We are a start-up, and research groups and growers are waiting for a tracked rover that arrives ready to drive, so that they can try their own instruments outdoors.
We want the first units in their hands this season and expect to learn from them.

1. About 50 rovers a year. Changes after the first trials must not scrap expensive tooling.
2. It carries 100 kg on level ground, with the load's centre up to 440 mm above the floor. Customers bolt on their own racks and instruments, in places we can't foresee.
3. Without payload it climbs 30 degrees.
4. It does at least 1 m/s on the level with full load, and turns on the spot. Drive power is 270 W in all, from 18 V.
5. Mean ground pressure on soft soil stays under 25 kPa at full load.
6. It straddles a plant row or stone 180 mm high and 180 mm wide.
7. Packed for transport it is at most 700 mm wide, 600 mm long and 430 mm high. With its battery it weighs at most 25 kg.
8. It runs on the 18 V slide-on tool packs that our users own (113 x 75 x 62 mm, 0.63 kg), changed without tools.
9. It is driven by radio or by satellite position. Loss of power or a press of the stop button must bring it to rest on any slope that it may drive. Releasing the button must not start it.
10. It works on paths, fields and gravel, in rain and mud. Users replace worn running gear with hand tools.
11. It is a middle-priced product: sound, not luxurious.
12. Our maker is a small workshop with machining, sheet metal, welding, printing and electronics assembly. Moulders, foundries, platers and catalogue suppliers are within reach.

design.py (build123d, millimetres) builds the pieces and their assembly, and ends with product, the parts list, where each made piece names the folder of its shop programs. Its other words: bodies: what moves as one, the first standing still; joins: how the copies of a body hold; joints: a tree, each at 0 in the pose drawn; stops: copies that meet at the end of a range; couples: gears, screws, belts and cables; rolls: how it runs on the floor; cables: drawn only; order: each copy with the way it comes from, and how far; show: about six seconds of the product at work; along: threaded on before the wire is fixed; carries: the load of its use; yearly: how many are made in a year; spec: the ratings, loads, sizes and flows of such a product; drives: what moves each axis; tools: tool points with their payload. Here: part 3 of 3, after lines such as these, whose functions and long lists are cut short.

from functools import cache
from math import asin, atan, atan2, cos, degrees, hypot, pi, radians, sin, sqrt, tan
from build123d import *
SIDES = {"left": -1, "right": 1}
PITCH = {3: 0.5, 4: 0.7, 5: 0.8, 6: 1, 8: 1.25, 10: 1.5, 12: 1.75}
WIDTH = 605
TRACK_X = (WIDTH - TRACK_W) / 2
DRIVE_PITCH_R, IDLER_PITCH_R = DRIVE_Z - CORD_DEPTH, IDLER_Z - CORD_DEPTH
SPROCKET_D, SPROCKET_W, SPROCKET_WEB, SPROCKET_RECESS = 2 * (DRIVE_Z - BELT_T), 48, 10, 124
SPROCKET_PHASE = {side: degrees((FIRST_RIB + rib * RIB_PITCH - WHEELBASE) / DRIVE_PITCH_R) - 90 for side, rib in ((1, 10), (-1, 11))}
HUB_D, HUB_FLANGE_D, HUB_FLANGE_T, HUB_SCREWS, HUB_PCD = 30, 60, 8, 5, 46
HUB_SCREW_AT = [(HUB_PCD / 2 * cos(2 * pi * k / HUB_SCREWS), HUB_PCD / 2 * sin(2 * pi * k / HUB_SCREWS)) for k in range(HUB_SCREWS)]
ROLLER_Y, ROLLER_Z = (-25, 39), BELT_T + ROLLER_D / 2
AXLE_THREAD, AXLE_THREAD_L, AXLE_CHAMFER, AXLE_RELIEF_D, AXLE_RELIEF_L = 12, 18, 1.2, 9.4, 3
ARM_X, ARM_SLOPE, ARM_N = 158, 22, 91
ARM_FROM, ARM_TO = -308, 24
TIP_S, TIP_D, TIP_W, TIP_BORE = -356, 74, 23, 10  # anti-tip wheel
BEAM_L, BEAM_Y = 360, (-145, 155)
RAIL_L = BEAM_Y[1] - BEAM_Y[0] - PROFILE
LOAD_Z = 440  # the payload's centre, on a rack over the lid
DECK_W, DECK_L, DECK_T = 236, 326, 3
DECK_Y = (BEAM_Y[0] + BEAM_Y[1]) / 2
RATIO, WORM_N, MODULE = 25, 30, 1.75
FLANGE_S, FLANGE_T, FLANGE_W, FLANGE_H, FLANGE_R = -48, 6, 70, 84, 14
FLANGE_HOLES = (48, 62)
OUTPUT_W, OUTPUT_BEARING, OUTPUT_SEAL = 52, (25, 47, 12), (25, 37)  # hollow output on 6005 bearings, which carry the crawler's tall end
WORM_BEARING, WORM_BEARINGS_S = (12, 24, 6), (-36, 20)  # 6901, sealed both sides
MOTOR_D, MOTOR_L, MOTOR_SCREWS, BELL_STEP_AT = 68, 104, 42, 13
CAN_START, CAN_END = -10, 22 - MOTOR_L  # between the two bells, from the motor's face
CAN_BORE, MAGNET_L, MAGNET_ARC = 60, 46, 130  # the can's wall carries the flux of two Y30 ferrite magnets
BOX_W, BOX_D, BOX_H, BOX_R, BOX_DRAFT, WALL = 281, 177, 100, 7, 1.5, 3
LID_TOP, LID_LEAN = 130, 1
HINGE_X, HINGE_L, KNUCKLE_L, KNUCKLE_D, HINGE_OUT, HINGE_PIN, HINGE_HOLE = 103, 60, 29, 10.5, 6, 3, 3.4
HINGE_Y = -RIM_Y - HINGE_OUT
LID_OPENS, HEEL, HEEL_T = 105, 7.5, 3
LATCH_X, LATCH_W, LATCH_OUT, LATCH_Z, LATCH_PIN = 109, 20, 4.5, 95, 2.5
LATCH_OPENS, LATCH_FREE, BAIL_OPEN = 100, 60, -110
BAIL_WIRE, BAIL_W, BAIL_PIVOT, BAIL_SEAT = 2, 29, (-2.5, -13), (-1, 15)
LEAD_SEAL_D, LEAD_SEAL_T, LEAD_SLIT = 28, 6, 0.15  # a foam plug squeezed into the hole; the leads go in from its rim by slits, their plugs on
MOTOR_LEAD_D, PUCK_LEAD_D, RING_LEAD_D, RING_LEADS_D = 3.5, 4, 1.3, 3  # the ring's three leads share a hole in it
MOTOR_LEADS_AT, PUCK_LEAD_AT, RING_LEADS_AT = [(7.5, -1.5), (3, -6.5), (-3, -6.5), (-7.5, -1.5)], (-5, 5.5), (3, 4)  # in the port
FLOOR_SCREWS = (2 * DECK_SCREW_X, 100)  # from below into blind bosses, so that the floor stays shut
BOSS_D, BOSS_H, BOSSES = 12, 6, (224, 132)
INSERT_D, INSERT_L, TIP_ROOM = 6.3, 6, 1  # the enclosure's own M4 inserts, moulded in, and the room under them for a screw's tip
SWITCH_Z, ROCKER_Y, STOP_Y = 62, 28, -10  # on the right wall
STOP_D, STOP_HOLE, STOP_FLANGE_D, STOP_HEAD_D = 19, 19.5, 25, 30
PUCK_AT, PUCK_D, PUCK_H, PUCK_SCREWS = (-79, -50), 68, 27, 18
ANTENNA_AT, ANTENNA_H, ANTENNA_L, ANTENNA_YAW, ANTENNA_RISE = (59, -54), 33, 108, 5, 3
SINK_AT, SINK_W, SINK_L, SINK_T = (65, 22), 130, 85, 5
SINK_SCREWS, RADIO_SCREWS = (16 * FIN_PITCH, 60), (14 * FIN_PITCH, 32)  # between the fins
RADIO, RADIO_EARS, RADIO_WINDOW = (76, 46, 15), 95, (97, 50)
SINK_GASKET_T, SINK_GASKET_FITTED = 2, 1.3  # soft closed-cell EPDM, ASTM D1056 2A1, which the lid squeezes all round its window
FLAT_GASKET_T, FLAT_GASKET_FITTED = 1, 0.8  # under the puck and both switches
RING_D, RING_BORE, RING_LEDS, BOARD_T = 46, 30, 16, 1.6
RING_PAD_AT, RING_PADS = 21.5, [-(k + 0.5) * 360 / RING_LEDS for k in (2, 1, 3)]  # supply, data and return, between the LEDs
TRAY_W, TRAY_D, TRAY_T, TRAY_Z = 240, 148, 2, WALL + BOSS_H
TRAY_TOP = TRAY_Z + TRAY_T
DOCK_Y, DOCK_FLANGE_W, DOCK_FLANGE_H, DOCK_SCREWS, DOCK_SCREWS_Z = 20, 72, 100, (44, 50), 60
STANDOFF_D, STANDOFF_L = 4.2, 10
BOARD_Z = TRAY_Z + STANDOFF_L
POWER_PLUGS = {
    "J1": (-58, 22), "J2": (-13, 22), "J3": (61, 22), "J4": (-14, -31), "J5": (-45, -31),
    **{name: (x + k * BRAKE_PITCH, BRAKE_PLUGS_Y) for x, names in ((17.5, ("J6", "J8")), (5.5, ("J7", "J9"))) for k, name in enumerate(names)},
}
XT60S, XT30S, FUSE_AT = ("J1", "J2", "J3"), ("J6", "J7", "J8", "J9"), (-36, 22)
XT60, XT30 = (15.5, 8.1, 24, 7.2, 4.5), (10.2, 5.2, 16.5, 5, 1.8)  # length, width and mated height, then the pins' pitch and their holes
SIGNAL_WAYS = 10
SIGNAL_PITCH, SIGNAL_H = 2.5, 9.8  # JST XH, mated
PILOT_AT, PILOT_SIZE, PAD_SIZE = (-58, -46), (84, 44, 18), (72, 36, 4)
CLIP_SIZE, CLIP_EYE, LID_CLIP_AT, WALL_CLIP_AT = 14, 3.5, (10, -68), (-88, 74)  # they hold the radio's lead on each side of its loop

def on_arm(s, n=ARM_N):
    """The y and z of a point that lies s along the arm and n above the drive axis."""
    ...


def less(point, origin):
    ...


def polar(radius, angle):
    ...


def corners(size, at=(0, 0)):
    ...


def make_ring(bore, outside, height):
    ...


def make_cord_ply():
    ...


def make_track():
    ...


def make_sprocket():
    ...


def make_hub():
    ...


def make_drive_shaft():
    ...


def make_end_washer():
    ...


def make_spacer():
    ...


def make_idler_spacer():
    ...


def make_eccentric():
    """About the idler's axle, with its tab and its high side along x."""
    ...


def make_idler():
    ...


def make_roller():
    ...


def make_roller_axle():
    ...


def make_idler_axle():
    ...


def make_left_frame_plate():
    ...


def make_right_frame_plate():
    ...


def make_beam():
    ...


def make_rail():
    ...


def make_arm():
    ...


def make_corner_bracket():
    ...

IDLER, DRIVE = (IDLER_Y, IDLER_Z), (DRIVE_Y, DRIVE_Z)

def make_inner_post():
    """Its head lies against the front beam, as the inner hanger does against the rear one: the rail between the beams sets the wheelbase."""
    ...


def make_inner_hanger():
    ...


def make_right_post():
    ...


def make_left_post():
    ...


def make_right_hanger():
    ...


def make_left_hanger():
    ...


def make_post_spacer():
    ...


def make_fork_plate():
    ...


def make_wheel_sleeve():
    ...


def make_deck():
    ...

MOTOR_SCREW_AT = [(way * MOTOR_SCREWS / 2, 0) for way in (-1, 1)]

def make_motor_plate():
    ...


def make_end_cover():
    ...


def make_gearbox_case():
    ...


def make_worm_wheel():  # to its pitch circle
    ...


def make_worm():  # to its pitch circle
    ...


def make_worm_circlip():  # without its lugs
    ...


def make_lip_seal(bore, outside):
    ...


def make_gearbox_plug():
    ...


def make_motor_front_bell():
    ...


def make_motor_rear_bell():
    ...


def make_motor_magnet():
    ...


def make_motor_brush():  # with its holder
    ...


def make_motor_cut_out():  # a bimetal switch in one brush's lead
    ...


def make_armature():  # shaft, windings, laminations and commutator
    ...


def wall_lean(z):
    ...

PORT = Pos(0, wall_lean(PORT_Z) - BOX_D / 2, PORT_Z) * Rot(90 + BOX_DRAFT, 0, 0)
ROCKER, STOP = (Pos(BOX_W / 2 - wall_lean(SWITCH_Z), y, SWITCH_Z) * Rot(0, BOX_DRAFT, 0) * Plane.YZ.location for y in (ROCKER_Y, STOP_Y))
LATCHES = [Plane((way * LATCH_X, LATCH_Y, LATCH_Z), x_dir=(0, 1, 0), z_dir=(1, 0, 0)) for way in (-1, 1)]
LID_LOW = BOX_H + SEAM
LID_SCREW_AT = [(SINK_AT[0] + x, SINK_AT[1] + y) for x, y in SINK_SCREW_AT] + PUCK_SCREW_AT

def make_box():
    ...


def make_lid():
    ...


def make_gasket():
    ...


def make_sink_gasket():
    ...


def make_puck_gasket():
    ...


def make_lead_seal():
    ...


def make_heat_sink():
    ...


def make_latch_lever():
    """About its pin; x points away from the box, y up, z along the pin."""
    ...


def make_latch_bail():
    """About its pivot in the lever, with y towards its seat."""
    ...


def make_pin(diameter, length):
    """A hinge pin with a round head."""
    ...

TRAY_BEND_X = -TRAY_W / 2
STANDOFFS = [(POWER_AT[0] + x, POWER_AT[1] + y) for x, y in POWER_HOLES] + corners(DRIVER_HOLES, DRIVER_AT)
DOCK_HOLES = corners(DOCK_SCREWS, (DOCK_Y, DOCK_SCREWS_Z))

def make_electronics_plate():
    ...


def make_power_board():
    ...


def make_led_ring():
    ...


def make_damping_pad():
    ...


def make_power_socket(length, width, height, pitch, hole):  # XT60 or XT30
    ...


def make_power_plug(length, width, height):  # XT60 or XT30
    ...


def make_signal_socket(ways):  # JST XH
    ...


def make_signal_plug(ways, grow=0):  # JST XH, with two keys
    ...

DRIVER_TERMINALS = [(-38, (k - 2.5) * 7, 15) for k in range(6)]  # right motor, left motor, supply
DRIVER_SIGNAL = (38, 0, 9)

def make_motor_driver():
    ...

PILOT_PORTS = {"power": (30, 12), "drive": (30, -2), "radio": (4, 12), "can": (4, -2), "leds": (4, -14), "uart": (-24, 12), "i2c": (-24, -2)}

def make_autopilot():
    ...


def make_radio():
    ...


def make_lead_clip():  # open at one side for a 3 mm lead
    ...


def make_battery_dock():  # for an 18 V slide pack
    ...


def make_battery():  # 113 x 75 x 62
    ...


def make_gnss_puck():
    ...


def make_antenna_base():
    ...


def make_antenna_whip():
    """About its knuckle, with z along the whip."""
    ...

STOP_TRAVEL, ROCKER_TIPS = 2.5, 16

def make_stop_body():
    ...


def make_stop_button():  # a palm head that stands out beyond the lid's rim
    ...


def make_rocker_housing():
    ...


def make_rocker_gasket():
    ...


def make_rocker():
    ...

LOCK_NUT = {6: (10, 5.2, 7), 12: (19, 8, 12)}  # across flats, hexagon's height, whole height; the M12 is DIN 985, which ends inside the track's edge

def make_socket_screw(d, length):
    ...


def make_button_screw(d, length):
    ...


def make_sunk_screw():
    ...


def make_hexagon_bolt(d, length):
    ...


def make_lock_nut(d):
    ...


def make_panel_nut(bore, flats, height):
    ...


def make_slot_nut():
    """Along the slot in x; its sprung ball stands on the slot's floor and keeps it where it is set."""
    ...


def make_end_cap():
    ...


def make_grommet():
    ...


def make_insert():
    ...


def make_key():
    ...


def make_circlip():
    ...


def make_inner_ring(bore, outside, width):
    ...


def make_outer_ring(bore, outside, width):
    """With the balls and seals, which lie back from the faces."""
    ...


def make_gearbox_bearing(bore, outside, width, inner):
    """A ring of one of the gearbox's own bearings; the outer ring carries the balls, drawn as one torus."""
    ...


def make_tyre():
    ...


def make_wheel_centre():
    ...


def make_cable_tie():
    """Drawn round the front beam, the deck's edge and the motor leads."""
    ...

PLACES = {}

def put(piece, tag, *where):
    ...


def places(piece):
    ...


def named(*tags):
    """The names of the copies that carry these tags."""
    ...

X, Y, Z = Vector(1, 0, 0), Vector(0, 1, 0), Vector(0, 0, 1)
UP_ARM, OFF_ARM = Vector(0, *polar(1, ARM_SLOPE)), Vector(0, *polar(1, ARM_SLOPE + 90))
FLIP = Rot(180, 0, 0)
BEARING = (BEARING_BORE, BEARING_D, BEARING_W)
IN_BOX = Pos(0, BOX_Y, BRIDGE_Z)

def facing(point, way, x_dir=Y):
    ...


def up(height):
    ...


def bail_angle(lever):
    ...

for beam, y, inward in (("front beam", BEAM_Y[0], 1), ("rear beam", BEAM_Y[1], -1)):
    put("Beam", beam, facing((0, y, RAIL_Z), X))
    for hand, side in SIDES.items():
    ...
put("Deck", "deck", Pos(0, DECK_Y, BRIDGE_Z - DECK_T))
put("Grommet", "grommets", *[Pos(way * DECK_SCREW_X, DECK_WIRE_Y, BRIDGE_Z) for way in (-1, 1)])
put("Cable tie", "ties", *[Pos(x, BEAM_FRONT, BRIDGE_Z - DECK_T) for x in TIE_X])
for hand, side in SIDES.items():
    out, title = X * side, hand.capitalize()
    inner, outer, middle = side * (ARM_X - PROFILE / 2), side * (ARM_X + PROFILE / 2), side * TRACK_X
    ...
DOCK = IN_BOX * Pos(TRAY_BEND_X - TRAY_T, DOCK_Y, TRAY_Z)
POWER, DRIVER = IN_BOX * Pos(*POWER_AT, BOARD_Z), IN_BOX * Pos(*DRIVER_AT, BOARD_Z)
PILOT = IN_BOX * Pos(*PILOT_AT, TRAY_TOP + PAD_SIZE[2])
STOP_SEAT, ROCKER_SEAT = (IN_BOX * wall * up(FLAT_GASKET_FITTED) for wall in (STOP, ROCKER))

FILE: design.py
WALL_CLIP = IN_BOX * Pos(WALL_CLIP_AT[0], wall_lean(WALL_CLIP_AT[1]) + WALL - BOX_D / 2, WALL_CLIP_AT[1]) * Rot(BOX_DRAFT - 90, 0, 0)
put("Box", "box", IN_BOX)
put("Insert M4", "inserts", *[IN_BOX * Pos(x, y, TRAY_Z) for x, y in corners(BOSSES)])
put("Insert M4", "floor inserts", *[IN_BOX * Pos(x, y) * FLIP for x, y in corners(FLOOR_SCREWS)])
put("Button screw M4x8", "floor screws", *[IN_BOX * Pos(x, y, -DECK_T) * FLIP for x, y in corners(FLOOR_SCREWS)])
put("Lead seal", "lead seal", IN_BOX * PORT * up(1 - LEAD_SEAL_T))
put("Electronics plate", "tray", IN_BOX * up(TRAY_Z))
put("Button screw M4x8", "tray screws", *[IN_BOX * Pos(x, y, TRAY_TOP) for x, y in corners(BOSSES)])
put("Standoff", "standoffs", *[IN_BOX * Pos(x, y, TRAY_Z) for x, y in STANDOFFS])
put("Screw M3x6", "board screws", *[IN_BOX * Pos(x, y, BOARD_Z + BOARD_T) for x, y in STANDOFFS])
put("Power board", "power board", POWER)
for kind, references in (("Power", XT60S), ("Motor", XT30S), ("Stop", ("J4",)), ("Signal", ("J5",))):
    for part in ("socket", "plug"):
        put(f"{kind} {part}", f"{part}s", *[POWER * Pos(*POWER_PLUGS[name], BOARD_T) for name in references])
put("Motor driver", "driver", DRIVER)
put("Damping pad", "pad", PILOT * up(-PAD_SIZE[2]))
put("Autopilot", "autopilot", PILOT)
put("Battery dock", "dock", DOCK)
put("Button screw M4x8", "dock screws", *[IN_BOX * facing((TRAY_BEND_X - 2 * TRAY_T, y, TRAY_Z + z), -X) for y, z in DOCK_HOLES])
put("Battery", "battery", DOCK)
put("LED ring", "ring", IN_BOX * PORT)
put("Stop gasket", "stop switch gasket", IN_BOX * STOP)
put("Stop switch", "stop switch", STOP_SEAT)
put("Stop button", "stop button", STOP_SEAT)
put("Stop nut", "stop nut", IN_BOX * STOP * FLIP * up(WALL))
put("Main switch gasket", "main switch gasket", IN_BOX * ROCKER)
put("Main switch", "main switch", ROCKER_SEAT)
put("Main switch rocker", "rocker", ROCKER_SEAT)
put("Lead clip", "wall clip", WALL_CLIP)

# On the lid
ON_LID = IN_BOX * up(LID_TOP)
PUCK, SINK = ON_LID * Pos(*PUCK_AT, FLAT_GASKET_FITTED), ON_LID * Pos(*SINK_AT, SINK_GASKET_FITTED)
ANTENNA = ON_LID * Pos(*ANTENNA_AT) * Rot(0, 0, ANTENNA_YAW)
LID_CLIP = ON_LID * Pos(*LID_CLIP_AT, -WALL) * FLIP
put("Lid", "lid", IN_BOX)
put("Gasket", "gasket", IN_BOX * up(LID_LOW))
put("Sink gasket", "top gaskets", ON_LID * Pos(*SINK_AT))
put("Puck gasket", "top gaskets", ON_LID * Pos(*PUCK_AT))
put("Heat sink", "lid fittings", SINK)
put("GNSS puck", "lid fittings", PUCK)
put("Radio", "radio", SINK)
put("Lead clip", "lid clip", LID_CLIP)
put("Screw M3x8", "lid screws", *[ON_LID * Pos(x, y, -WALL) * FLIP for x, y in LID_SCREW_AT])
put("Screw M3x6", "radio screws", *[SINK * Pos(x, y, -2) * FLIP for x, y in corners(RADIO_SCREWS)])
put("Antenna base", "antenna base", ANTENNA)
put("Antenna whip", "antenna", ANTENNA * up(ANTENNA_H) * Rot(90 - ANTENNA_RISE, 0, 0))
put("Antenna nut", "antenna nut", ANTENNA * FLIP * up(WALL))

if __name__ == "__main__":
    assembly = Compound(children=[
        *[at * make_track() for at in places("Track")],  # Track
        *[at * make_cord_ply() for at in places("Cord ply")],  # Cord ply
        *[at * make_sprocket() for at in places("Sprocket")],  # Sprocket
        *[at * make_hub() for at in places("Hub")],  # Hub
        *[at * make_drive_shaft() for at in places("Drive shaft")],  # Drive shaft
        *[at * make_left_frame_plate() for at in places("Left frame plate")],  # Left frame plate
        *[at * make_right_frame_plate() for at in places("Right frame plate")],  # Right frame plate
        *[at * make_idler() for at in places("Idler")],  # Idler
        *[at * make_roller() for at in places("Roller")],  # Roller
        *[at * make_idler_axle() for at in places("Idler axle")],  # Idler axle
        *[at * make_roller_axle() for at in places("Roller axle")],  # Roller axle
        *[at * make_end_washer() for at in places("End washer")],  # End washer
        *[at * make_spacer() for at in places("Spacer")],  # Spacer
        *[at * make_idler_spacer() for at in places("Idler spacer")],  # Idler spacer
        *[at * make_eccentric() for at in places("Eccentric")],  # Eccentric
        *[at * make_inner_ring(*BEARING) for at in places("Bearing inner ring")],  # Bearing inner ring
        *[at * make_outer_ring(*BEARING) for at in places("Bearing outer ring")],  # Bearing outer ring
        *[at * make_key() for at in places("Key")],  # Key
        *[at * make_circlip() for at in places("Circlip")],  # Circlip
        *[at * make_gearbox_case() for at in places("Gearbox case")],  # Gearbox case
        *[at * make_worm_wheel() for at in places("Worm wheel")],  # Worm wheel
        *[at * make_worm() for at in places("Worm")],  # Worm
        *[at * make_gearbox_bearing(*OUTPUT_BEARING, True) for at in places("Output bearing inner ring")],  # Output bearing inner ring
        *[at * make_gearbox_bearing(*OUTPUT_BEARING, False) for at in places("Output bearing outer ring")],  # Output bearing outer ring
        *[at * make_gearbox_bearing(*WORM_BEARING, True) for at in places("Worm bearing inner ring")],  # Worm bearing inner ring
        *[at * make_gearbox_bearing(*WORM_BEARING, False) for at in places("Worm bearing outer ring")],  # Worm bearing outer ring
        *[at * make_worm_circlip() for at in places("Worm circlip")],  # Worm circlip
        *[at * make_lip_seal(*OUTPUT_SEAL) for at in places("Output seal")],  # Output seal
        *[at * make_lip_seal(*WORM_BEARING[:2]) for at in places("Worm seal")],  # Worm seal
        *[at * make_gearbox_plug() for at in places("Gearbox plug")],  # Gearbox plug
        *[at * make_end_cover() for at in places("End cover")],  # End cover
        *[at * make_motor_plate() for at in places("Motor plate")],  # Motor plate
        *[at * make_ring(CAN_BORE, MOTOR_D - 0.4, CAN_START - CAN_END) for at in places("Motor can")],  # Motor can
        *[at * make_motor_front_bell() for at in places("Motor front bell")],  # Motor front bell
        *[at * make_motor_rear_bell() for at in places("Motor rear bell")],  # Motor rear bell
        *[at * make_motor_magnet() for at in places("Motor magnet")],  # Motor magnet
        *[at * make_motor_brush() for at in places("Motor brush")],  # Motor brush
        *[at * make_motor_cut_out() for at in places("Motor cut-out")],  # Motor cut-out
        *[at * make_ring(8.04, 22, 7) for at in places("Motor bearing")],  # Motor bearing
        *[at * make_armature() for at in places("Armature")],  # Armature
        *[at * make_beam() for at in places("Beam")],  # Beam
        *[at * make_rail() for at in places("Rail")],  # Rail
        *[at * make_arm() for at in places("Arm")],  # Arm
        *[at * make_end_cap() for at in places("End cap")],  # End cap
        *[at * make_corner_bracket() for at in places("Corner bracket")],  # Corner bracket
        *[at * make_inner_post() for at in places("Inner post")],  # Inner post
        *[at * make_inner_hanger() for at in places("Inner hanger")],  # Inner hanger
        *[at * make_left_post() for at in places("Left post")],  # Left post
        *[at * make_right_post() for at in places("Right post")],  # Right post
        *[at * make_left_hanger() for at in places("Left hanger")],  # Left hanger
        *[at * make_right_hanger() for at in places("Right hanger")],  # Right hanger
        *[at * make_post_spacer() for at in places("Post spacer")],  # Post spacer
        *[at * make_fork_plate() for at in places("Fork plate")],  # Fork plate
        *[at * make_tyre() for at in places("Tyre")],  # Tyre
        *[at * make_wheel_centre() for at in places("Wheel centre")],  # Wheel centre
        *[at * make_wheel_sleeve() for at in places("Wheel sleeve")],  # Wheel sleeve
        *[at * make_deck() for at in places("Deck")],  # Deck
        *[at * make_grommet() for at in places("Grommet")],  # Grommet
        *[at * make_cable_tie() for at in places("Cable tie")],  # Cable tie
        *[at * make_box() for at in places("Box")],  # Box
        *[at * make_lid() for at in places("Lid")],  # Lid
        *[at * make_gasket() for at in places("Gasket")],  # Gasket
        *[at * make_sink_gasket() for at in places("Sink gasket")],  # Sink gasket
        *[at * make_puck_gasket() for at in places("Puck gasket")],  # Puck gasket
        *[at * make_lead_seal() for at in places("Lead seal")],  # Lead seal
        *[at * make_pin(HINGE_PIN, HINGE_L) for at in places("Hinge pin")],  # Hinge pin
        *[at * make_pin(LATCH_PIN, LATCH_W + 4) for at in places("Latch pin")],  # Latch pin
        *[at * make_latch_lever() for at in places("Latch lever")],  # Latch lever
        *[at * make_latch_bail() for at in places("Latch bail")],  # Latch bail
        *[at * make_heat_sink() for at in places("Heat sink")],  # Heat sink
        *[at * make_gnss_puck() for at in places("GNSS puck")],  # GNSS puck
        *[at * make_radio() for at in places("Radio")],  # Radio
        *[at * make_antenna_base() for at in places("Antenna base")],  # Antenna base
        *[at * make_antenna_whip() for at in places("Antenna whip")],  # Antenna whip
        *[at * make_panel_nut(6.35, 8, 2) for at in places("Antenna nut")],  # Antenna nut
        *[at * make_led_ring() for at in places("LED ring")],  # LED ring
        *[at * make_electronics_plate() for at in places("Electronics plate")],  # Electronics plate
        *[at * make_power_board() for at in places("Power board")],  # Power board
        *[at * make_power_socket(*XT60) for at in places("Power socket")],  # Power socket
        *[at * make_power_plug(*XT60[:3]) for at in places("Power plug")],  # Power plug
        *[at * make_power_socket(*XT30) for at in places("Motor socket")],  # Motor socket
        *[at * make_power_plug(*XT30[:3]) for at in places("Motor plug")],  # Motor plug
        *[at * make_signal_socket(2) for at in places("Stop socket")],  # Stop socket
        *[at * make_signal_plug(2) for at in places("Stop plug")],  # Stop plug
        *[at * make_signal_socket(SIGNAL_WAYS) for at in places("Signal socket")],  # Signal socket
        *[at * make_signal_plug(SIGNAL_WAYS) for at in places("Signal plug")],  # Signal plug
        *[at * make_motor_driver() for at in places("Motor driver")],  # Motor driver
        *[at * make_damping_pad() for at in places("Damping pad")],  # Damping pad
        *[at * make_autopilot() for at in places("Autopilot")],  # Autopilot
        *[at * make_lead_clip() for at in places("Lead clip")],  # Lead clip
        *[at * make_battery_dock() for at in places("Battery dock")],  # Battery dock
        *[at * make_battery() for at in places("Battery")],  # Battery
        *[at * make_stop_body() for at in places("Stop switch")],  # Stop switch
        *[at * make_stop_button() for at in places("Stop button")],  # Stop button
        *[at * make_ring(STOP_D, STOP_FLANGE_D, FLAT_GASKET_T) for at in places("Stop gasket")],  # Stop gasket
        *[at * make_panel_nut(STOP_D, 22, 3) for at in places("Stop nut")],  # Stop nut
        *[at * make_rocker_housing() for at in places("Main switch")],  # Main switch
        *[at * make_rocker() for at in places("Main switch rocker")],  # Main switch rocker
        *[at * make_rocker_gasket() for at in places("Main switch gasket")],  # Main switch gasket
        *[at * make_slot_nut() for at in places("Slot nut")],  # Slot nut
        *[at * make_socket_screw(3, 6) for at in places("Screw M3x6")],  # Screw M3x6
        *[at * make_socket_screw(3, 8) for at in places("Screw M3x8")],  # Screw M3x8
        *[at * make_socket_screw(5, 10) for at in places("Screw M5x10")],  # Screw M5x10
        *[at * make_socket_screw(5, 20) for at in places("Screw M5x20")],  # Screw M5x20
        *[at * make_socket_screw(6, 10) for at in places("Screw M6x10")],  # Screw M6x10
        *[at * make_socket_screw(6, 12) for at in places("Screw M6x12")],  # Screw M6x12
        *[at * make_socket_screw(6, 16) for at in places("Screw M6x16")],  # Screw M6x16
        *[at * make_socket_screw(6, 50) for at in places("Screw M6x50")],  # Screw M6x50
        *[at * make_socket_screw(8, 20) for at in places("Screw M8x20")],  # Screw M8x20
        *[at * make_button_screw(4, 8) for at in places("Button screw M4x8")],  # Button screw M4x8
        *[at * make_button_screw(6, 10) for at in places("Button screw M6x10")],  # Button screw M6x10
        *[at * make_button_screw(6, 50) for at in places("Button screw M6x50")],  # Button screw M6x50
        *[at * make_sunk_screw() for at in places("Sunk screw M4x10")],  # Sunk screw M4x10
        *[at * make_hexagon_bolt(10, 55) for at in places("Idler bolt")],  # Idler bolt
        *[at * make_lock_nut(6) for at in places("Lock nut M6")],  # Lock nut M6

        *[at * make_lock_nut(12) for at in places("Lock nut M12")],  # Lock nut M12
        *[at * make_ring(5.3, 10, 1) for at in places("Washer M5")],  # Washer M5
        *[at * make_ring(6.4, 12, 1.6) for at in places("Washer M6")],  # Washer M6
        *[at * make_ring(10.5, 20, 2) for at in places("Washer M10")],  # Washer M10
        *[at * make_ring(13, 24, 2.5) for at in places("Washer M12")],  # Washer M12
        *[at * make_insert() for at in places("Insert M4")],  # Insert M4
        *[at * make_ring(3, STANDOFF_D, STANDOFF_L) for at in places("Standoff")],  # Standoff
    ])


# ---- The product


def made(name, material, finish, **more):
    return {name: {"folder": name.lower().replace(" ", "_"), "material": material, "finish": finish, **more}}


def bought(name, what, material, finish, grams, **more):
    return {name: {"bought": what, "material": material, "finish": finish, "grams": grams, **more}}


def thread(d, start, end, male=False, pitch=None):
    return {"male": male, "d": d, "pitch": pitch or PITCH[d], "from": list(start), "to": list(end)}


def step(*tags, way=None, travel=30, **more):
    """One step of assembly: the copies with these tags, or groups that begin with @."""
    copies = [name for tag in tags for name in ([tag] if tag.startswith("@") else named(tag))]
    return {"put": copies, **({"from": way, "travel": travel} if way is not None else {}), **more}


def group(name, *steps):
    return {"group": name, "steps": list(steps)}


def point(place, *at):
    return (place * Pos(*at)).position


def pointing(place, *way):
    return point(place, *way) - place.position


def hinge_joint(name, at, axis=X, on="frame", **more):
    return {"name": name, "type": "hinge", "on": on, "moves": name, "at": at, "axis": axis, **more}


def cable(d, finish, leaves, points, arrives, on_lid=0):
    """A lead through these points, the first on_lid of which move with the lid; at an Axis among them it is held to that direction."""
    held = {k: p.direction for k, p in enumerate(points) if isinstance(p, Axis)}
    points = [p.position if k in held else Vector(p) for k, p in enumerate(points)]
    ways = [Vector(leaves), *((b - a).normalized() + (c - b).normalized() for a, b, c in zip(points, points[1:], points[2:])), Vector(arrives)]
    return {"d": d, "finish": finish, "through": [["lid" if k < on_lid else "frame", p, held.get(k, way).normalized()] for k, (p, way) in enumerate(zip(points, ways))]}


GEARBOX = "worm gearbox 25:1, centre distance 30, hollow output 15 on 6005 bearings, 20 N m at most"
MOTOR = "brushed DC motor 18 V 135 W, 3250 rpm loaded, 68 x 104, 8 mm shaft, with self-resetting 130 C thermal cut-out"
ENCLOSURE = "hinged ABS enclosure 280 x 180 x 130, IP66, with silicone gasket and M4 inserts, holes cut to order"
TIP_WHEEL = "solid wheel 74 x 23, bore 10, plain bearing, rubber, 40 kg"
LATCH = "stainless draw latch 22 x 52, wire bail, 200 N"
AERIAL = "2.4 GHz folding antenna with friction knuckle and sealed SMA bulkhead"
STOP_SWITCH = "stop button for a 19 mm hole, IP65 with panel gasket, 30 mm palm head, latching, pull to release, 5 A"
MAIN_SWITCH = "sealed rocker switch 33 x 26, IP65 with panel gasket, cut-out 28.5 x 22, 1-pole, 30 A 24 V DC"
SILVER, BLACK_ALUMINIUM = "aluminium", "#202022 anodised"

PIECES = {
    **made("Track", "rubber NR", "#2b2c2e rubber"),
    **made("Sprocket", "acetal (POM)", "black plastic"),
    **made("Hub", "aluminium 7075-T6", SILVER, threads=[thread(5, (x, y, SPROCKET_WEB / 2), (x, y, SPROCKET_WEB / 2 + HUB_FLANGE_T)) for x, y in HUB_SCREW_AT]),
    **made("Drive shaft", "steel C45", "#26262a zinc"),
    **made("End washer", "steel C45", "zinc steel"),
    **made("Left frame plate", "aluminium 6061-T6", BLACK_ALUMINIUM),
    **made("Right frame plate", "aluminium 6061-T6", BLACK_ALUMINIUM),
    **made("Idler", "acetal (POM)", "black plastic"),
    **made("Roller", "acetal (POM)", "black plastic"),
    **made("Idler axle", "steel C45", "zinc steel"),
    **made("Roller axle", "steel C45", "zinc steel"),
    **made("Spacer", "aluminium 6061-T6", SILVER),
    **made("Idler spacer", "aluminium 6061-T6", SILVER),
    **made("Eccentric", "stainless steel 304", "stainless steel"),
    **made("End cover", "acetal (POM)", "black plastic"),
    **made("Motor plate", "aluminium 5052-H32", SILVER),
    **made("Beam", "aluminium 6063-T6", SILVER),
    **made("Rail", "aluminium 6063-T6", SILVER),
    **made("Arm", "aluminium 6063-T6", SILVER),
    **made("Corner bracket", "aluminium 6063-T6", SILVER),
    **made("Inner post", "aluminium 5052-H32", SILVER),
    **made("Inner hanger", "aluminium 5052-H32", SILVER),
    **made("Left post", "steel S355", "zinc steel"),
    **made("Right post", "steel S355", "zinc steel"),
    **made("Left hanger", "aluminium 5052-H32", SILVER),
    **made("Right hanger", "aluminium 5052-H32", SILVER),
    **made("Post spacer", "aluminium 6061-T6", SILVER),
    **made("Fork plate", "aluminium 5052-H32", SILVER),
    **made("Wheel sleeve", "stainless steel 303", "stainless steel"),
    **made("Deck", "aluminium 5052-H32", BLACK_ALUMINIUM),
    **made("Sink gasket", "foam", "black foam"),
    **made("Puck gasket", "rubber EPDM", "black rubber"),
    **made("Lead seal", "foam", "grey foam"),
    **made("Heat sink", "aluminium 6063-T6", SILVER),
    **made("Electronics plate", "aluminium 5052-H32", SILVER),
    **made("Damping pad", "foam", "black foam"),
    **made("Power board", "FR4", "green"),
    **made("LED ring", "FR4", "green"),
    **bought("Box", ENCLOSURE, "ABS", "#dcdcdc plastic", 480),
    **bought("Lid", ENCLOSURE, "ABS", "#dcdcdc plastic", 272),
    **bought("Gasket", ENCLOSURE, "silicone", "grey rubber", 13),
    **bought("Insert M4", ENCLOSURE, "brass C360", "brass", 0.9, threads=[thread(4, (0, 0, 0), (0, 0, -INSERT_L))]),
    **bought("Cord ply", "endless woven polyester belt 108 x 1.2 x 962, dipped for bonding to rubber", "fabric", "beige fabric", 128),
    **bought("Gearbox case", GEARBOX, "aluminium A380", "black paint", 545, threads=[thread(5, (x, FLANGE_S, WORM_N + z), (x, FLANGE_S + FLANGE_T, WORM_N + z)) for x, z in corners(FLANGE_HOLES)]),
    **bought("Worm wheel", GEARBOX, "phosphor bronze", "bronze", 275),
    **bought("Worm", GEARBOX, "case-hardening steel 16MnCr5", "bright steel", 81),
    **bought("Output bearing inner ring", GEARBOX, "bearing steel 100Cr6", "bright steel", 24),
    **bought("Output bearing outer ring", GEARBOX, "bearing steel 100Cr6", "bright steel", 56),
    **bought("Worm bearing inner ring", GEARBOX, "bearing steel 100Cr6", "bright steel", 4),
    **bought("Worm bearing outer ring", GEARBOX, "bearing steel 100Cr6", "bright steel", 7),
    **bought("Worm circlip", GEARBOX, "spring steel", "blackened steel", 1.6),
    **bought("Output seal", GEARBOX, "rubber NBR", "black rubber", 5),
    **bought("Worm seal", GEARBOX, "rubber NBR", "black rubber", 3),
    **bought("Gearbox plug", "ribbed blanking plug for a 37 bore", "PA6", "dark grey plastic", 5),
    **bought("Motor can", MOTOR, "mild steel S235", "#55565a paint", 430),
    **bought("Motor front bell", MOTOR, "aluminium A380", SILVER, 60, threads=[thread(4, (x, y, 0), (x, y, -7)) for x, y in MOTOR_SCREW_AT]),
    **bought("Motor rear bell", MOTOR, "aluminium A380", SILVER, 68),
    **bought("Motor magnet", MOTOR, "ferrite", "dark grey", 75),
    **bought("Motor brush", MOTOR, "carbon", "black", 4),
    **bought("Motor cut-out", MOTOR, "stainless steel 304", "stainless steel", 3),
    **bought("Motor bearing", MOTOR, "bearing steel 100Cr6", "bright steel", 12),
    **bought("Armature", MOTOR, "electrical steel M400-50A", "copper", 580),
    **bought("Tyre", TIP_WHEEL, "rubber", "black rubber", 68),
    **bought("Wheel centre", TIP_WHEEL, "PA6", "black plastic", 28),
    **bought("Latch lever", LATCH, "stainless steel 304", "stainless steel", 9),
    **bought("Latch bail", LATCH, "stainless steel 304", "stainless steel", 2.3),
    **bought("Hinge pin", "knurled hinge pin 3 x 60, round head, stainless", "stainless steel 304", "stainless steel", 3.4),
    **bought("Latch pin", "knurled hinge pin 2.5 x 24, round head, stainless", "stainless steel 304", "stainless steel", 1),
    **bought("End cap", "end cap for profile 30 x 30, slot 8", "PA6", "black plastic", 3.5),
    **bought("Grommet", "rubber grommet for a 20 mm hole, 20 x 15, 3 mm panel", "rubber", "black rubber", 2.2, flexible=True),
    **bought("Cable tie", "cable tie 4.8 x 200, nylon, 220 N", "PA6", "white plastic", 1.4, flexible=True),
    **bought("GNSS puck", "RTK GNSS receiver with antenna and compass, CAN, 5 V 1.5 W", "ASA", "black plastic", 52, threads=[thread(3, (way * PUCK_SCREWS / 2, 0, 0), (way * PUCK_SCREWS / 2, 0, 6)) for way in (-1, 1)]),
    **bought("Radio", "2.4 GHz control and telemetry radio, 5 V 2 W", "aluminium 6061-T6", BLACK_ALUMINIUM, 90),
    **bought("Antenna base", AERIAL, "ABS", "black plastic", 8, threads=[thread(6.35, (0, 0, 0), (0, 0, -10), True, 0.706)]),
    **bought("Antenna whip", AERIAL, "TPE", "black plastic", 7),
    **bought("Antenna nut", "SMA bulkhead nut 1/4-36", "brass C360", "brass", 0.5, threads=[thread(6.35, (0, 0, 0), (0, 0, 2), pitch=0.706)]),
    **bought("Motor driver", "dual brushed motor driver 7 to 35 V, 2 x 30 A, each channel's current measured and limited", "FR4", "dark grey", 130),
    **bought("Autopilot", "autopilot with gyros and accelerometers, UART, I2C and CAN, 5 V 2.5 W", "ABS", "orange plastic", 75),
    **bought("Power socket", "XT60 board socket, 30 A, 60 A peak", "PA6", "yellow plastic", 3.5),
    **bought("Power plug", "XT60 cable plug, 30 A, 60 A peak", "PA6", "yellow plastic", 3.5),
    **bought("Motor socket", "XT30 board socket, 15 A, 30 A peak", "PA6", "yellow plastic", 1),
    **bought("Motor plug", "XT30 cable plug, 15 A, 30 A peak", "PA6", "yellow plastic", 1),
    **bought("Stop socket", "JST XH board socket, 2 ways, 3 A", "PA6", "white plastic", 0.3),
    **bought("Stop plug", "JST XH cable plug, 2 ways, 3 A", "PA6", "white plastic", 0.2),
    **bought("Signal socket", "JST XH board socket, 10 ways, 3 A", "PA6", "white plastic", 1.1),
    **bought("Signal plug", "JST XH cable plug, 10 ways, 3 A", "PA6", "white plastic", 1),
    **bought("Lead clip", "self-adhesive cable clip 14 x 14 for a 3 mm lead", "PA6", "white plastic", 0.4),
    **bought("Battery dock", "dock for an 18 V slide pack, 40 A, with M4 brass inserts", "PA6-GF30", "black plastic", 85, threads=[thread(4, (0, y, z), (7, y, z)) for y, z in corners(DOCK_SCREWS, (0, DOCK_SCREWS_Z))]),
    **bought("Battery", "lithium-ion battery 18 V 6 Ah, slide-on tool pack with protection and thermistor", "PC-ABS", "#1d5f6b plastic", 630),
    **bought("Stop switch", STOP_SWITCH, "stainless steel 304", "stainless steel", 22, threads=[thread(STOP_D, (0, 0, 0), (0, 0, -16), True, 1)]),
    **bought("Stop button", STOP_SWITCH, "PC", "red plastic", 4),
    **bought("Stop gasket", STOP_SWITCH, "silicone", "black rubber", 0.2),
    **bought("Stop nut", "panel nut M19 x 1", "brass C360", "nickel", 4, threads=[thread(STOP_D, (0, 0, 0), (0, 0, 3), pitch=1)]),
    **bought("Main switch", MAIN_SWITCH, "PA6", "black plastic", 12),
    **bought("Main switch rocker", MAIN_SWITCH, "PA6", "black plastic", 3),
    **bought("Main switch gasket", MAIN_SWITCH, "silicone", "black rubber", 0.3),
    **bought("Slot nut", "slot nut with spring ball for profile 30, slot 8, M6, steel", "mild steel S235", "zinc steel", 5.5, threads=[thread(6, (0, 0, 1.6), (0, 0, -5))]),
    **bought("Key", "parallel key DIN6885 A 5 x 5 x 25, steel C45", "steel C45", "bright steel", 4.7),
    **bought("Circlip", "shaft circlip DIN 471 15 x 1, groove 14.3 x 1.1", "spring steel", "blackened steel", 0.7, flexible=True),
    **bought("Lock nut M12", "nylon-insert lock nut DIN 985 M12, stainless A2", "stainless steel 304", "stainless steel", 17, threads=[thread(AXLE_THREAD, (0, 0, 0), (0, 0, LOCK_NUT[AXLE_THREAD][1]))]),
    "Bearing inner ring": {"bought": "BEARING 6902"},
    "Bearing outer ring": {"bought": "BEARING 6902"},
    "Idler bolt": {"bought": "ISO4017 M10x55", "finish": "stainless steel"},
    "Standoff": {"bought": "STANDOFF M3x10"},
    **{name: {"bought": f"{standard} {name.split()[-1]}", "finish": "stainless steel"} for name in PLACES for kind, standard in (("Screw M", "ISO4762"), ("Button screw M", "ISO7380"), ("Sunk screw M", "ISO10642"), ("Lock nut M6", "ISO7040"), ("Washer M", "ISO7089")) if name.startswith(kind)},
}

# On 18 V a motor gives 0.40 N m at 10 A and 3250 rpm, and 1.06 N m at the driver's 25 A limit; the worm passes 70% of it, for 1.2 m/s.
# A side needs 5.2 N m on a 30 degree slope, 5.3 with 100 kg on the level, and 14 to turn on the spot with that load.
RATED, PEAK, DRIVE_SPEED = 6.9, 18, 780
bodies, joints, joins, couples, drives, stops = {"frame": named("front beam")}, [], [], [], [], []
sub_assemblies, crawler_steps, last_steps = [], [], []
bodies["lid"] = named("lid", "gasket", "top gaskets", "lid fittings", "radio", "lid clip", "lid screws", "radio screws", "antenna base", "antenna nut")

for hand, side in SIDES.items():
    out, middle = X * side, side * TRACK_X

    def own(*tags):
        return named(*[f"{hand} {tag}" for tag in tags])

    def then(*tags, **how):
        return step(*[f"@{hand} {tag[1:]}" if tag.startswith("@") else f"{hand} {tag}" for tag in tags], **how)

    def bearing(tag, way):
        return then(f"{tag} inner", f"{tag} outer", way=way, travel=12)

    drive, rotor = f"{hand} drive", f"{hand} rotor"
    bodies[drive] = own("sprocket", "output", "shaft", "gearbox key", "hub key", "circlip", "hub", "hub washers", "hub screws", "inner bearing inner", "outer bearing inner", "end washer", "end screw", "shaft inner spacer", "shaft outer spacer")
    bodies[rotor] = own("worm", "armature")
    bodies[f"{hand} anti-tip wheel"] = own("anti-tip wheel")
    joints += [hinge_joint(drive, (middle, *DRIVE)), hinge_joint(rotor, (side * ARM_X, *on_arm(0, WORM_N)), UP_ARM), hinge_joint(f"{hand} anti-tip wheel", (side * ARM_X, *on_arm(TIP_S)))]
    drives.append({"joint": drive, "by": [own("motor")[0], *own("armature")], "rated": RATED, "peak": PEAK, "speed": DRIVE_SPEED, "brake": False})
    couples.append({"follows": rotor, "drive": drive, "ratio": RATIO, "between": [own("worm")[0], own("output")[0]], "unit": True})
    joins += [[*own(f"{plate} bearing outer", f"{plate} plate"), "press"] for plate in ("inner", "outer")]
    joins += [[*own(part), own("gearbox")[0], how] for part, how in (("end cover", "snap"), ("plug", "press"))]
    joins += [[*own("track", "cords"), "overmould"], [*own("arm cap", "arm"), "press"], *[[*own(pin), *named("box"), "press"] for pin in ("hinge pin", "latch pin")]]
    joins += [[*named(f"{beam} {hand} cap", beam), "press"] for beam in ("front beam", "rear beam")]

    for wheel, at in (("idler", IDLER), ("front roller", (ROLLER_Y[0], ROLLER_Z)), ("rear roller", (ROLLER_Y[1], ROLLER_Z))):
        name, rings = f"{hand} {wheel}", own(f"{wheel} first bearing outer", f"{wheel} second bearing outer")
        bodies[name] = own(wheel) + rings
        joints.append(hinge_joint(name, (middle, *at)))
        couples.append({"follows": name, "drive": drive, "between": own(wheel, "sprocket"), "belt": own("track")[0]})
        joins += [[ring, *own(wheel), "press"] for ring in rings]
        sub_assemblies.append(group(name, then(wheel), bearing(f"{wheel} first bearing", -out), then(f"{wheel} spacer", way=out), bearing(f"{wheel} second bearing", out)))

    latch = IN_BOX * LATCHES[side > 0].location
    bodies[f"{hand} latch"], bodies[f"{hand} bail"] = own("latch"), own("bail")
    # Shut, the gasket's push keeps the lever 1.8 past centre against its rest, 5 N from opening, and the bail fast in its seat; only open are they loose
    joints.append(hinge_joint(f"{hand} latch", latch.position, range=[0, LATCH_OPENS], after={f"{hand} bail": BAIL_OPEN}, holds_by="hand"))
    joints.append(hinge_joint(f"{hand} bail", point(latch, *BAIL_PIVOT), on=f"{hand} latch", slack=True, holds_by="hand"))
    stops += [{"joint": f"{hand} latch", "at": at, "between": [*own("latch"), *named(other)]} for at, other in ((0, "box"), (LATCH_OPENS, "lid"))]

    # With the idler's axle out the track is slack enough to go over sprocket and rollers; the idler is drawn into its bight, and the axle goes through last.
    # A key in the axle's outer end turns both eccentrics and tensions the track; then the M12 nut is drawn up to 35 N m and the M10 bolt to 30.
    key_way = Vector(0, *polar(1, SPROCKET_PHASE[side]))
    sub_assemblies += [
        group(f"{hand} rail", then("rail"), then("rail nuts", way=Y, travel=RAIL_L)),
        group(f"{hand} arm", then("arm"), then("arm nuts", way=UP_ARM, travel=ARM_TO - ARM_FROM), then("arm cap", way=-UP_ARM)),
        group(f"{hand} motor", then("motor", "armature"), then("motor plate", way=UP_ARM), then("motor screws", way=UP_ARM)),
        group(f"{hand} gearmotor", then("gearbox", "output", "worm"), then("end cover", way=UP_ARM), then("@motor", way=-UP_ARM), then("plate screws", way=-UP_ARM, travel=100)),
        group(f"{hand} inner plate", then("inner plate"), bearing("inner bearing", out), then("inner stop", way=-out)),
        group(f"{hand} outer plate", then("outer plate"), bearing("outer bearing", -out), then("outer stop", way=out)),
        group(f"{hand} sprocket", then("hub"), then("sprocket", way=-out, travel=45), then("hub washers", way=-out), then("hub screws", way=-out, travel=45)),
        group(f"{hand} track", then("cords"), then("track", in_place="poured")),  # the rubber is pressed round the ply in its mould
        group(f"{hand} idler axle", then("idler axle"), then("inner eccentric", way=out, travel=110)),
        group(f"{hand} anti-tip wheel", then("anti-tip wheel"), then("sleeve", way=out, travel=35)),
        group(
            f"{hand} crawler", then("@inner plate"),
            then("shaft", way=-out, travel=110), then("roller axles", way=out), then("roller inner screws", way=-out),
            then("inner spacers", "shaft inner spacer", way=out, travel=100), then("hub key", "gearbox key", way=key_way, travel=8),
            then("@sprocket", way=out, travel=70), then("@front roller", way=out, travel=60), then("@rear roller", way=out, travel=60),
            then("idler inner spacer", way=out), then("@idler", way=out), then("@track", in_place="wound"), then("@idler axle", way=-out, travel=110),
            then("outer spacers", "shaft outer spacer", "idler outer spacer", way=out, travel=60), then("@outer plate", way=out, travel=40),
            then("end washer", "outer eccentric", way=out), then("axle washer", way=out), then("end screw", "roller outer screws", way=out), then("axle nut", way=out),
        ),
    ]
    crawler_steps += [
        then("@arm", way=-OFF_ARM, travel=70), then("arm inner screws", way=-out), then("arm outer screws", way=out),
        then("@gearmotor", way=-OFF_ARM, travel=60), then("gearbox bolts", way=out, travel=55), then("gearbox washers", way=-out), then("gearbox nuts", way=-out),
    ]
    last_steps += [
        then("fork inner screws", way=-out), then("fork outer screws", way=out),
        then("@anti-tip wheel", way=-UP_ARM, travel=60), then("wheel bolt washer", way=out), then("wheel bolt", way=out, travel=55), then("wheel washer", way=-out), then("wheel nut", way=-out),
        then("@crawler", way=out, travel=70), then("circlip", way=-out, travel=15), then("plug", way=-out, travel=15), then("idler washer", way=-out), then("idler bolt", way=-out, travel=60),
    ]

UNLATCHED = {f"{hand} {part}": angle for hand in SIDES for part, angle in (("latch", LATCH_FREE), ("bail", BAIL_OPEN))}
bodies.update({name: named(name) for name in ("antenna", "stop button", "rocker")})
joints += [
    hinge_joint("lid", point(IN_BOX, 0, HINGE_Y, BOX_H), range=[0, LID_OPENS], after={**UNLATCHED, "antenna": 90 - ANTENNA_RISE}, holds_by="hand"),
    hinge_joint("antenna", point(ANTENNA, 0, 0, ANTENNA_H), pointing(ANTENNA, -1, 0, 0), "lid", range=[0, 90 - ANTENNA_RISE], holds_by=named("antenna", "antenna base")),
    hinge_joint("rocker", ROCKER_SEAT.position, pointing(ROCKER, 0, 1, 0), range=[0, ROCKER_TIPS], holds_by=named("rocker", "main switch")),
    {"name": "stop button", "type": "slide", "on": "frame", "moves": "stop button", "at": STOP_SEAT.position, "axis": pointing(STOP, 0, 0, -1), "range": [0, STOP_TRAVEL], "holds_by": named("stop button", "stop switch")},
]
stops.append({"joint": "lid", "at": LID_OPENS, "between": named("lid", "box")})
# The standoffs are clinched
joins += [[copy, *named("tray"), "press"] for copy in named("standoffs")]
for socket, on_cable in zip(named("sockets"), named("plugs")):
    joins += [[socket, *named("power board"), "solder"], [on_cable, socket, "press"]]  # plugs hold by their sprung contacts
joins += [[copy, *named("front beam"), "tie"] for copy in named("ties")] + [[copy, *named("deck"), "snap"] for copy in named("grommets")]
joins += [[*named(a, b), how] for a, b, how in (("lead seal", "box", "press"), ("lid clip", "lid", "glue"), ("wall clip", "box", "glue"), ("ring", "box", "glue"), ("pad", "tray", "glue"), ("autopilot", "pad", "glue"), ("battery", "dock", "snap"), ("main switch", "box", "snap"))]

# Every screw without a lock nut goes in with medium thread locker, pre-applied and dry where it passes ABS; it also seals the heat sink's threads.
# The enclosure's hinge pins are drawn, so that lid and box are fitted out apart.
wall_way = pointing(STOP, 0, 0, 1)
order = [
    *sub_assemblies,
    *[group(beam, step(beam), step(f"{beam} nuts", way=X, travel=BEAM_L), step(f"{beam} left cap", way=-X), step(f"{beam} right cap", way=X)) for beam in ("front beam", "rear beam")],
    group("power board", step("power board"), step("sockets", way=Z)),
    group("tray", step("tray"), step("standoffs", way=-Z), step("dock", way=X), step("dock screws", way=-X), step("@power board", "driver", "pad", way=Z), step("board screws", "autopilot", way=Z)),
    group("lid", step("lid", "gasket"), step("top gaskets", way=Z), step("lid fittings", way=Z), step("lid screws", "radio", "lid clip", way=-Z), step("radio screws", way=-Z), step("antenna base", "antenna", way=Z), step("antenna nut", way=-Z)),
    group("box", step("box", "inserts", "floor inserts"), step("wall clip", way=pointing(WALL_CLIP, 0, 0, 1))),
    group("deck", step("deck"), step("grommets", way=Z, travel=10)),  # each is folded to pass its hole
    step("@front beam"), step("@left rail", "@right rail", way=Y), step("@rear beam", way=Y),
    step("left inner posts", way=X), step("right inner posts", way=-X), step("brackets", way=Z),
    step("front beam bracket screws", way=Y), step("rear beam bracket screws", way=-Y), step("left rail screws", way=X), step("right rail screws", way=-X),
    step("outer posts", "@deck", way=-Z), step("foot screws", "deck screws", way=-Z),
    *crawler_steps, step("post spacers", way=-Z), step("forks", way=-UP_ARM, travel=50), *last_steps,
    step("@box", way=Z, travel=40), step("floor screws", way=-Z), step("@tray", way=Z, travel=110), step("tray screws", way=Z),
    step("stop switch", "stop button", "stop switch gasket", way=wall_way, travel=45), step("stop nut", way=-wall_way, travel=40), step("main switch", "rocker", "main switch gasket", way=wall_way, travel=35),
    step("lead seal", way=pointing(PORT, 0, 0, -1), travel=10), step("ring", way=pointing(PORT, 0, 0, 1), travel=10), step("ties", in_place="tied"), step("plugs", way=Z, travel=15), step("battery", way=Z, travel=110),
    step("@lid", way=Z, travel=40), step("left hinge pin", way=X, travel=65), step("right hinge pin", way=-X, travel=65),
    step("left latch", "right latch", way=Y), step("left latch pin", way=X), step("right latch pin", way=-X), step("left bail", "right bail", in_place="opened"),
]

# Supply rails and leads
#   Battery, 18 V (15 to 25.2), 30 A: dock > J1 > 30 A fuse > J2, main switch > shunt > stop relay K1 > J3 > motor driver, in 4 mm2.
#   Motors, 10 A rated and 25 A for seconds: the driver's bridges > J6, J8 > change-over relays K2, K3 > J7, J9 > a red and a black 2.5 mm2 lead each.
#   Without coil current (stop, main switch, fuse or empty pack) K2 and K3 part the motors from the driver and close each on 6.8 ohm.
#   That brakes with up to 6.6 N m a side, and the slowing worm may lock itself; there are no holding brakes and no encoders.
#   The autopilot reads the shunt, the volts and each motor's current. It holds the battery to 30 A and the motors to 18 V, turns a motor down
#   to 10 A after 10 s above that, ramps the speed at 1 m/s2, and drops the relays outside 15 to 26 V. Each motor has its own thermal cut-out too.
#   5 V, 2 A, from a converter ahead of the relays: J5 > autopilot > puck (CAN), radio (UART), LED ring (data) and the driver's inputs.
#   It draws 1.5 A with the ring lit in one of its three colours. A second converter gives the three coils 5 V, 0.6 A.
#   Stop: the button at J4, a latch and the autopilot's enable transistor lie in series with the coils. The button also clears the latch, which
#   the autopilot reads; only a new enable, on the operator's command, sets it again, so that releasing the button starts nothing.
#   Before it enables, the autopilot sees that the driver's supply is dead (K1 hasn't welded), and then charges it through 47 ohm.
RED, BLACK = "red plastic", "black plastic"


def boxed(*points):
    return [point(IN_BOX, *p) for p in points]


def plug(name, pole=0):
    """Where a lead leaves one of the power board's plugs: at its plus (1) or minus (-1) pin, or as a bundle."""
    *_, height, pitch, _ = XT60 if name in XT60S else XT30
    return point(POWER, POWER_PLUGS[name][0] + pole * pitch / 2, POWER_PLUGS[name][1], BOARD_T + (height if pole else SIGNAL_H))


def pilot_port(name, dx=0):
    return point(PILOT, PILOT_PORTS[name][0] + dx, PILOT_PORTS[name][1], PILOT_SIZE[2] + 3)


def through_port(at, way):
    """Straight through the seal, inward (1) or outward (-1)."""
    return [Axis(point(IN_BOX * PORT, *at, z), pointing(PORT, 0, 0, -way)) for z in (2, -LEAD_SEAL_T)[::way]]


def through_clip(clip, way):
    return [Axis(point(clip, way * x, 0, CLIP_EYE), pointing(clip, way, 0, 0)) for x in (-CLIP_SIZE / 2, CLIP_SIZE / 2)]


def mirrored(side, *points):
    return [(side * x, y, z) for x, y, z in points]


cables = []
MOTOR_RUNS = [  # from the driver over to the power board, then from there over to the port
    [(53, -22, 66), (60, -14, 76), (14, -62, 66)],
    [(50, -17, 58), (54, -14, 70), (8, -58, 54)],
    [(38, -14, 52), (16, -6, 62), (-2, -50, 52)],
    [(42, -16, 58), (16, -6, 72), (-8, -54, 60)],
]
OUTSIDE_RUNS = {  # behind the front beam, down through the grommet, round the inner post and over the arm
    RED: [(22, -115, 258), (50, -126, 235), (78, -126, 232), (101, -115, 221), (109, -105, 204), (130, -84, 197), (160, -62, 191), (144, -44, 158), (116, -8, 121)],
    BLACK: [(18, -119, 251), (48, -126, 229), (78, -126, 227), (98, -112, 219), (105, -103, 202), (125, -81, 193), (154, -59, 187), (136, -41, 158), (111, -8, 117)],
}
for k, (side, finish, into, out_of) in enumerate(((1, RED, "J8", "J9"), (1, BLACK, "J8", "J9"), (-1, BLACK, "J6", "J7"), (-1, RED, "J6", "J7"))):
    second, (over, *to_port) = finish == BLACK, boxed(*MOTOR_RUNS[k])
    pole, terminal = 1 - 2 * second, point(DRIVER, *DRIVER_TERMINALS[1 - side + second])
    entry = point(places("Armature")[side > 0], *polar(MOTOR_D / 2, 200), CAN_END - 3 - 4.5 * second)
    cables.append(cable(MOTOR_LEAD_D, finish, Z, [terminal, over, plug(into, pole)], -Z))
    cables.append(cable(MOTOR_LEAD_D, finish, Z, [plug(out_of, pole), *to_port, *through_port(MOTOR_LEADS_AT[k], -1), *mirrored(side, *OUTSIDE_RUNS[finish]), entry], (side, 0.3, -0.8)))
for pole, finish, z in ((1, RED, 34), (-1, BLACK, 26)):
    cables.append(cable(4, finish, Y, [point(DOCK, 8, DOCK_FLANGE_W / 2, z), *boxed((-96, 75, z + 11), (-66, 75, z + 29), (-44 + 5 * pole, 66, 62 + 3 * pole)), plug("J1", pole)], -Z))
    cables.append(cable(4, RED, Z, [plug("J2", pole), *boxed((42, 48 + 6 * pole, 64), (84, ROCKER_Y + 6 * pole + 2, SWITCH_Z)), point(ROCKER_SEAT, 6 * pole, 0, -29)], X))
    cables.append(cable(4, finish, Z, [plug("J3", pole), *boxed((76 + 3 * pole, 40, 90 + 3 * pole), (26 - 2 * pole, -14 - 3 * pole, 82 + 4 * pole)), point(DRIVER, *DRIVER_TERMINALS[4 + (pole < 0)])], -Z))
    cables.append(cable(1.6, "yellow plastic", Z, [plug("J4") + (-1.25 * pole, 0, 0), *boxed((27, pole, 42 + pole), (74, -4 + 2 * pole, 46)), point(STOP_SEAT, 0, 4.75 * pole, -37)], X))
# The radio's lead hangs in a loop of 175 between its two clips, along the hinge; the open lid takes 150 of it.
radio_lead = [point(SINK, -RADIO[0] / 2, 0, -9), *boxed((8, 4, 119), (36, -52, 122)), *through_clip(LID_CLIP, -1), *boxed((-26, -68, 118))]
radio_loop = [*boxed((-86, -44, 100), (-118, -62, 82)), *through_clip(WALL_CLIP, 1), *boxed((-62, -72, 70)), pilot_port("radio")]
cables += [
    cable(3, "grey plastic", Z, [plug("J5"), *boxed((-22, -14, 54)), pilot_port("power")], -Z),
    cable(2.5, "grey plastic", Z, [pilot_port("drive"), *boxed((-12, -50, 84), (70, -46, 80)), point(DRIVER, *DRIVER_SIGNAL)], -Z),
    cable(PUCK_LEAD_D, BLACK, (0, -1, -0.3), [point(PUCK, 0, -PUCK_D / 2, 11), (-73, -117, 337), (-49, -128, 306), (-15, -120, 281), *through_port(PUCK_LEAD_AT, 1), *boxed((-18, -60, 68), (-46, -48, 58)), pilot_port("can")], -Z, 2),
    cable(3, "grey plastic", -X, radio_lead + radio_loop, -Z, len(radio_lead)),
    cable(2, BLACK, -Y, [point(SINK, 24, -RADIO[1] / 2, -9), *boxed((87, -17, 113), (82, -34, 108), (68, -50, 103)), point(ANTENNA, 0, 0, -10)], Z, 5),
]
for k, (finish, angle) in enumerate(zip(("orange plastic", "yellow plastic", "green plastic"), RING_PADS)):
    inside = through_port(less(RING_LEADS_AT, polar((RING_LEADS_D - RING_LEAD_D) / 2, 120 * k)), -1)
    over = boxed((-40, -62, 76 - 2 * k), (-6 - 2 * k, -60 - 2 * k, 76 - 2 * k))
    cables.append(cable(RING_LEAD_D, finish, Z, [pilot_port("leds", 2 * k - 2), *over, *inside, point(IN_BOX * PORT, *polar(12, angle), 12 - 3 * (k == 0)), point(IN_BOX * PORT, *polar(RING_PAD_AT, angle), BOARD_T)], Y))


def driving(distance):
    """The rover's travel, with the turn of the drives that gives it."""
    return {"roll": distance, **{f"{hand} drive": -degrees(distance / DRIVE_PITCH_R) for hand in SIDES}}


product = {
    "name": "SparkKit tracked rover",
    "yearly": 50,
    "pieces": PIECES,
    "bodies": bodies,
    "joins": joins,
    "joints": joints,
    "stops": stops,
    "couples": couples,
    "drives": drives,
    "rolls": {"along": [0, 1, 0], "wheels": []},  # it runs and steers on its two tracks, which the sprockets drive
    # The user's rack bolts to both beams' slots and spans the box. 100 kg is for level ground, with its centre no higher than LOAD_Z.
    "tools": [{"on": "Beam-1", "at": [0, DECK_Y, LOAD_Z], "payload_kg": 100}],
    "carries": [{"on": named("front beam", "rear beam"), "newtons": 981}],
    "cables": cables,
    "order": order,
    "show": [
        {"light": True, "move": {"antenna": 90 - ANTENNA_RISE}, "seconds": 0.7},
        {"move": driving(-600), "seconds": 1.6},
        {"move": driving(0), "seconds": 1.6},
        *[{"move": {f"{hand} {part}": angle for hand in SIDES for part, angle in (("latch", lever), ("bail", bail_angle(lever)))}, "seconds": 0.15} for lever in (30, 45, LATCH_FREE)],
        {"move": UNLATCHED, "seconds": 0.5},
        {"move": {"lid": LID_OPENS}, "seconds": 1.4},
    ],
    "spec": {"size": [WIDTH, 505, 385], "grams": 19250 + 630, "volts": 18, "watts": 270},
}
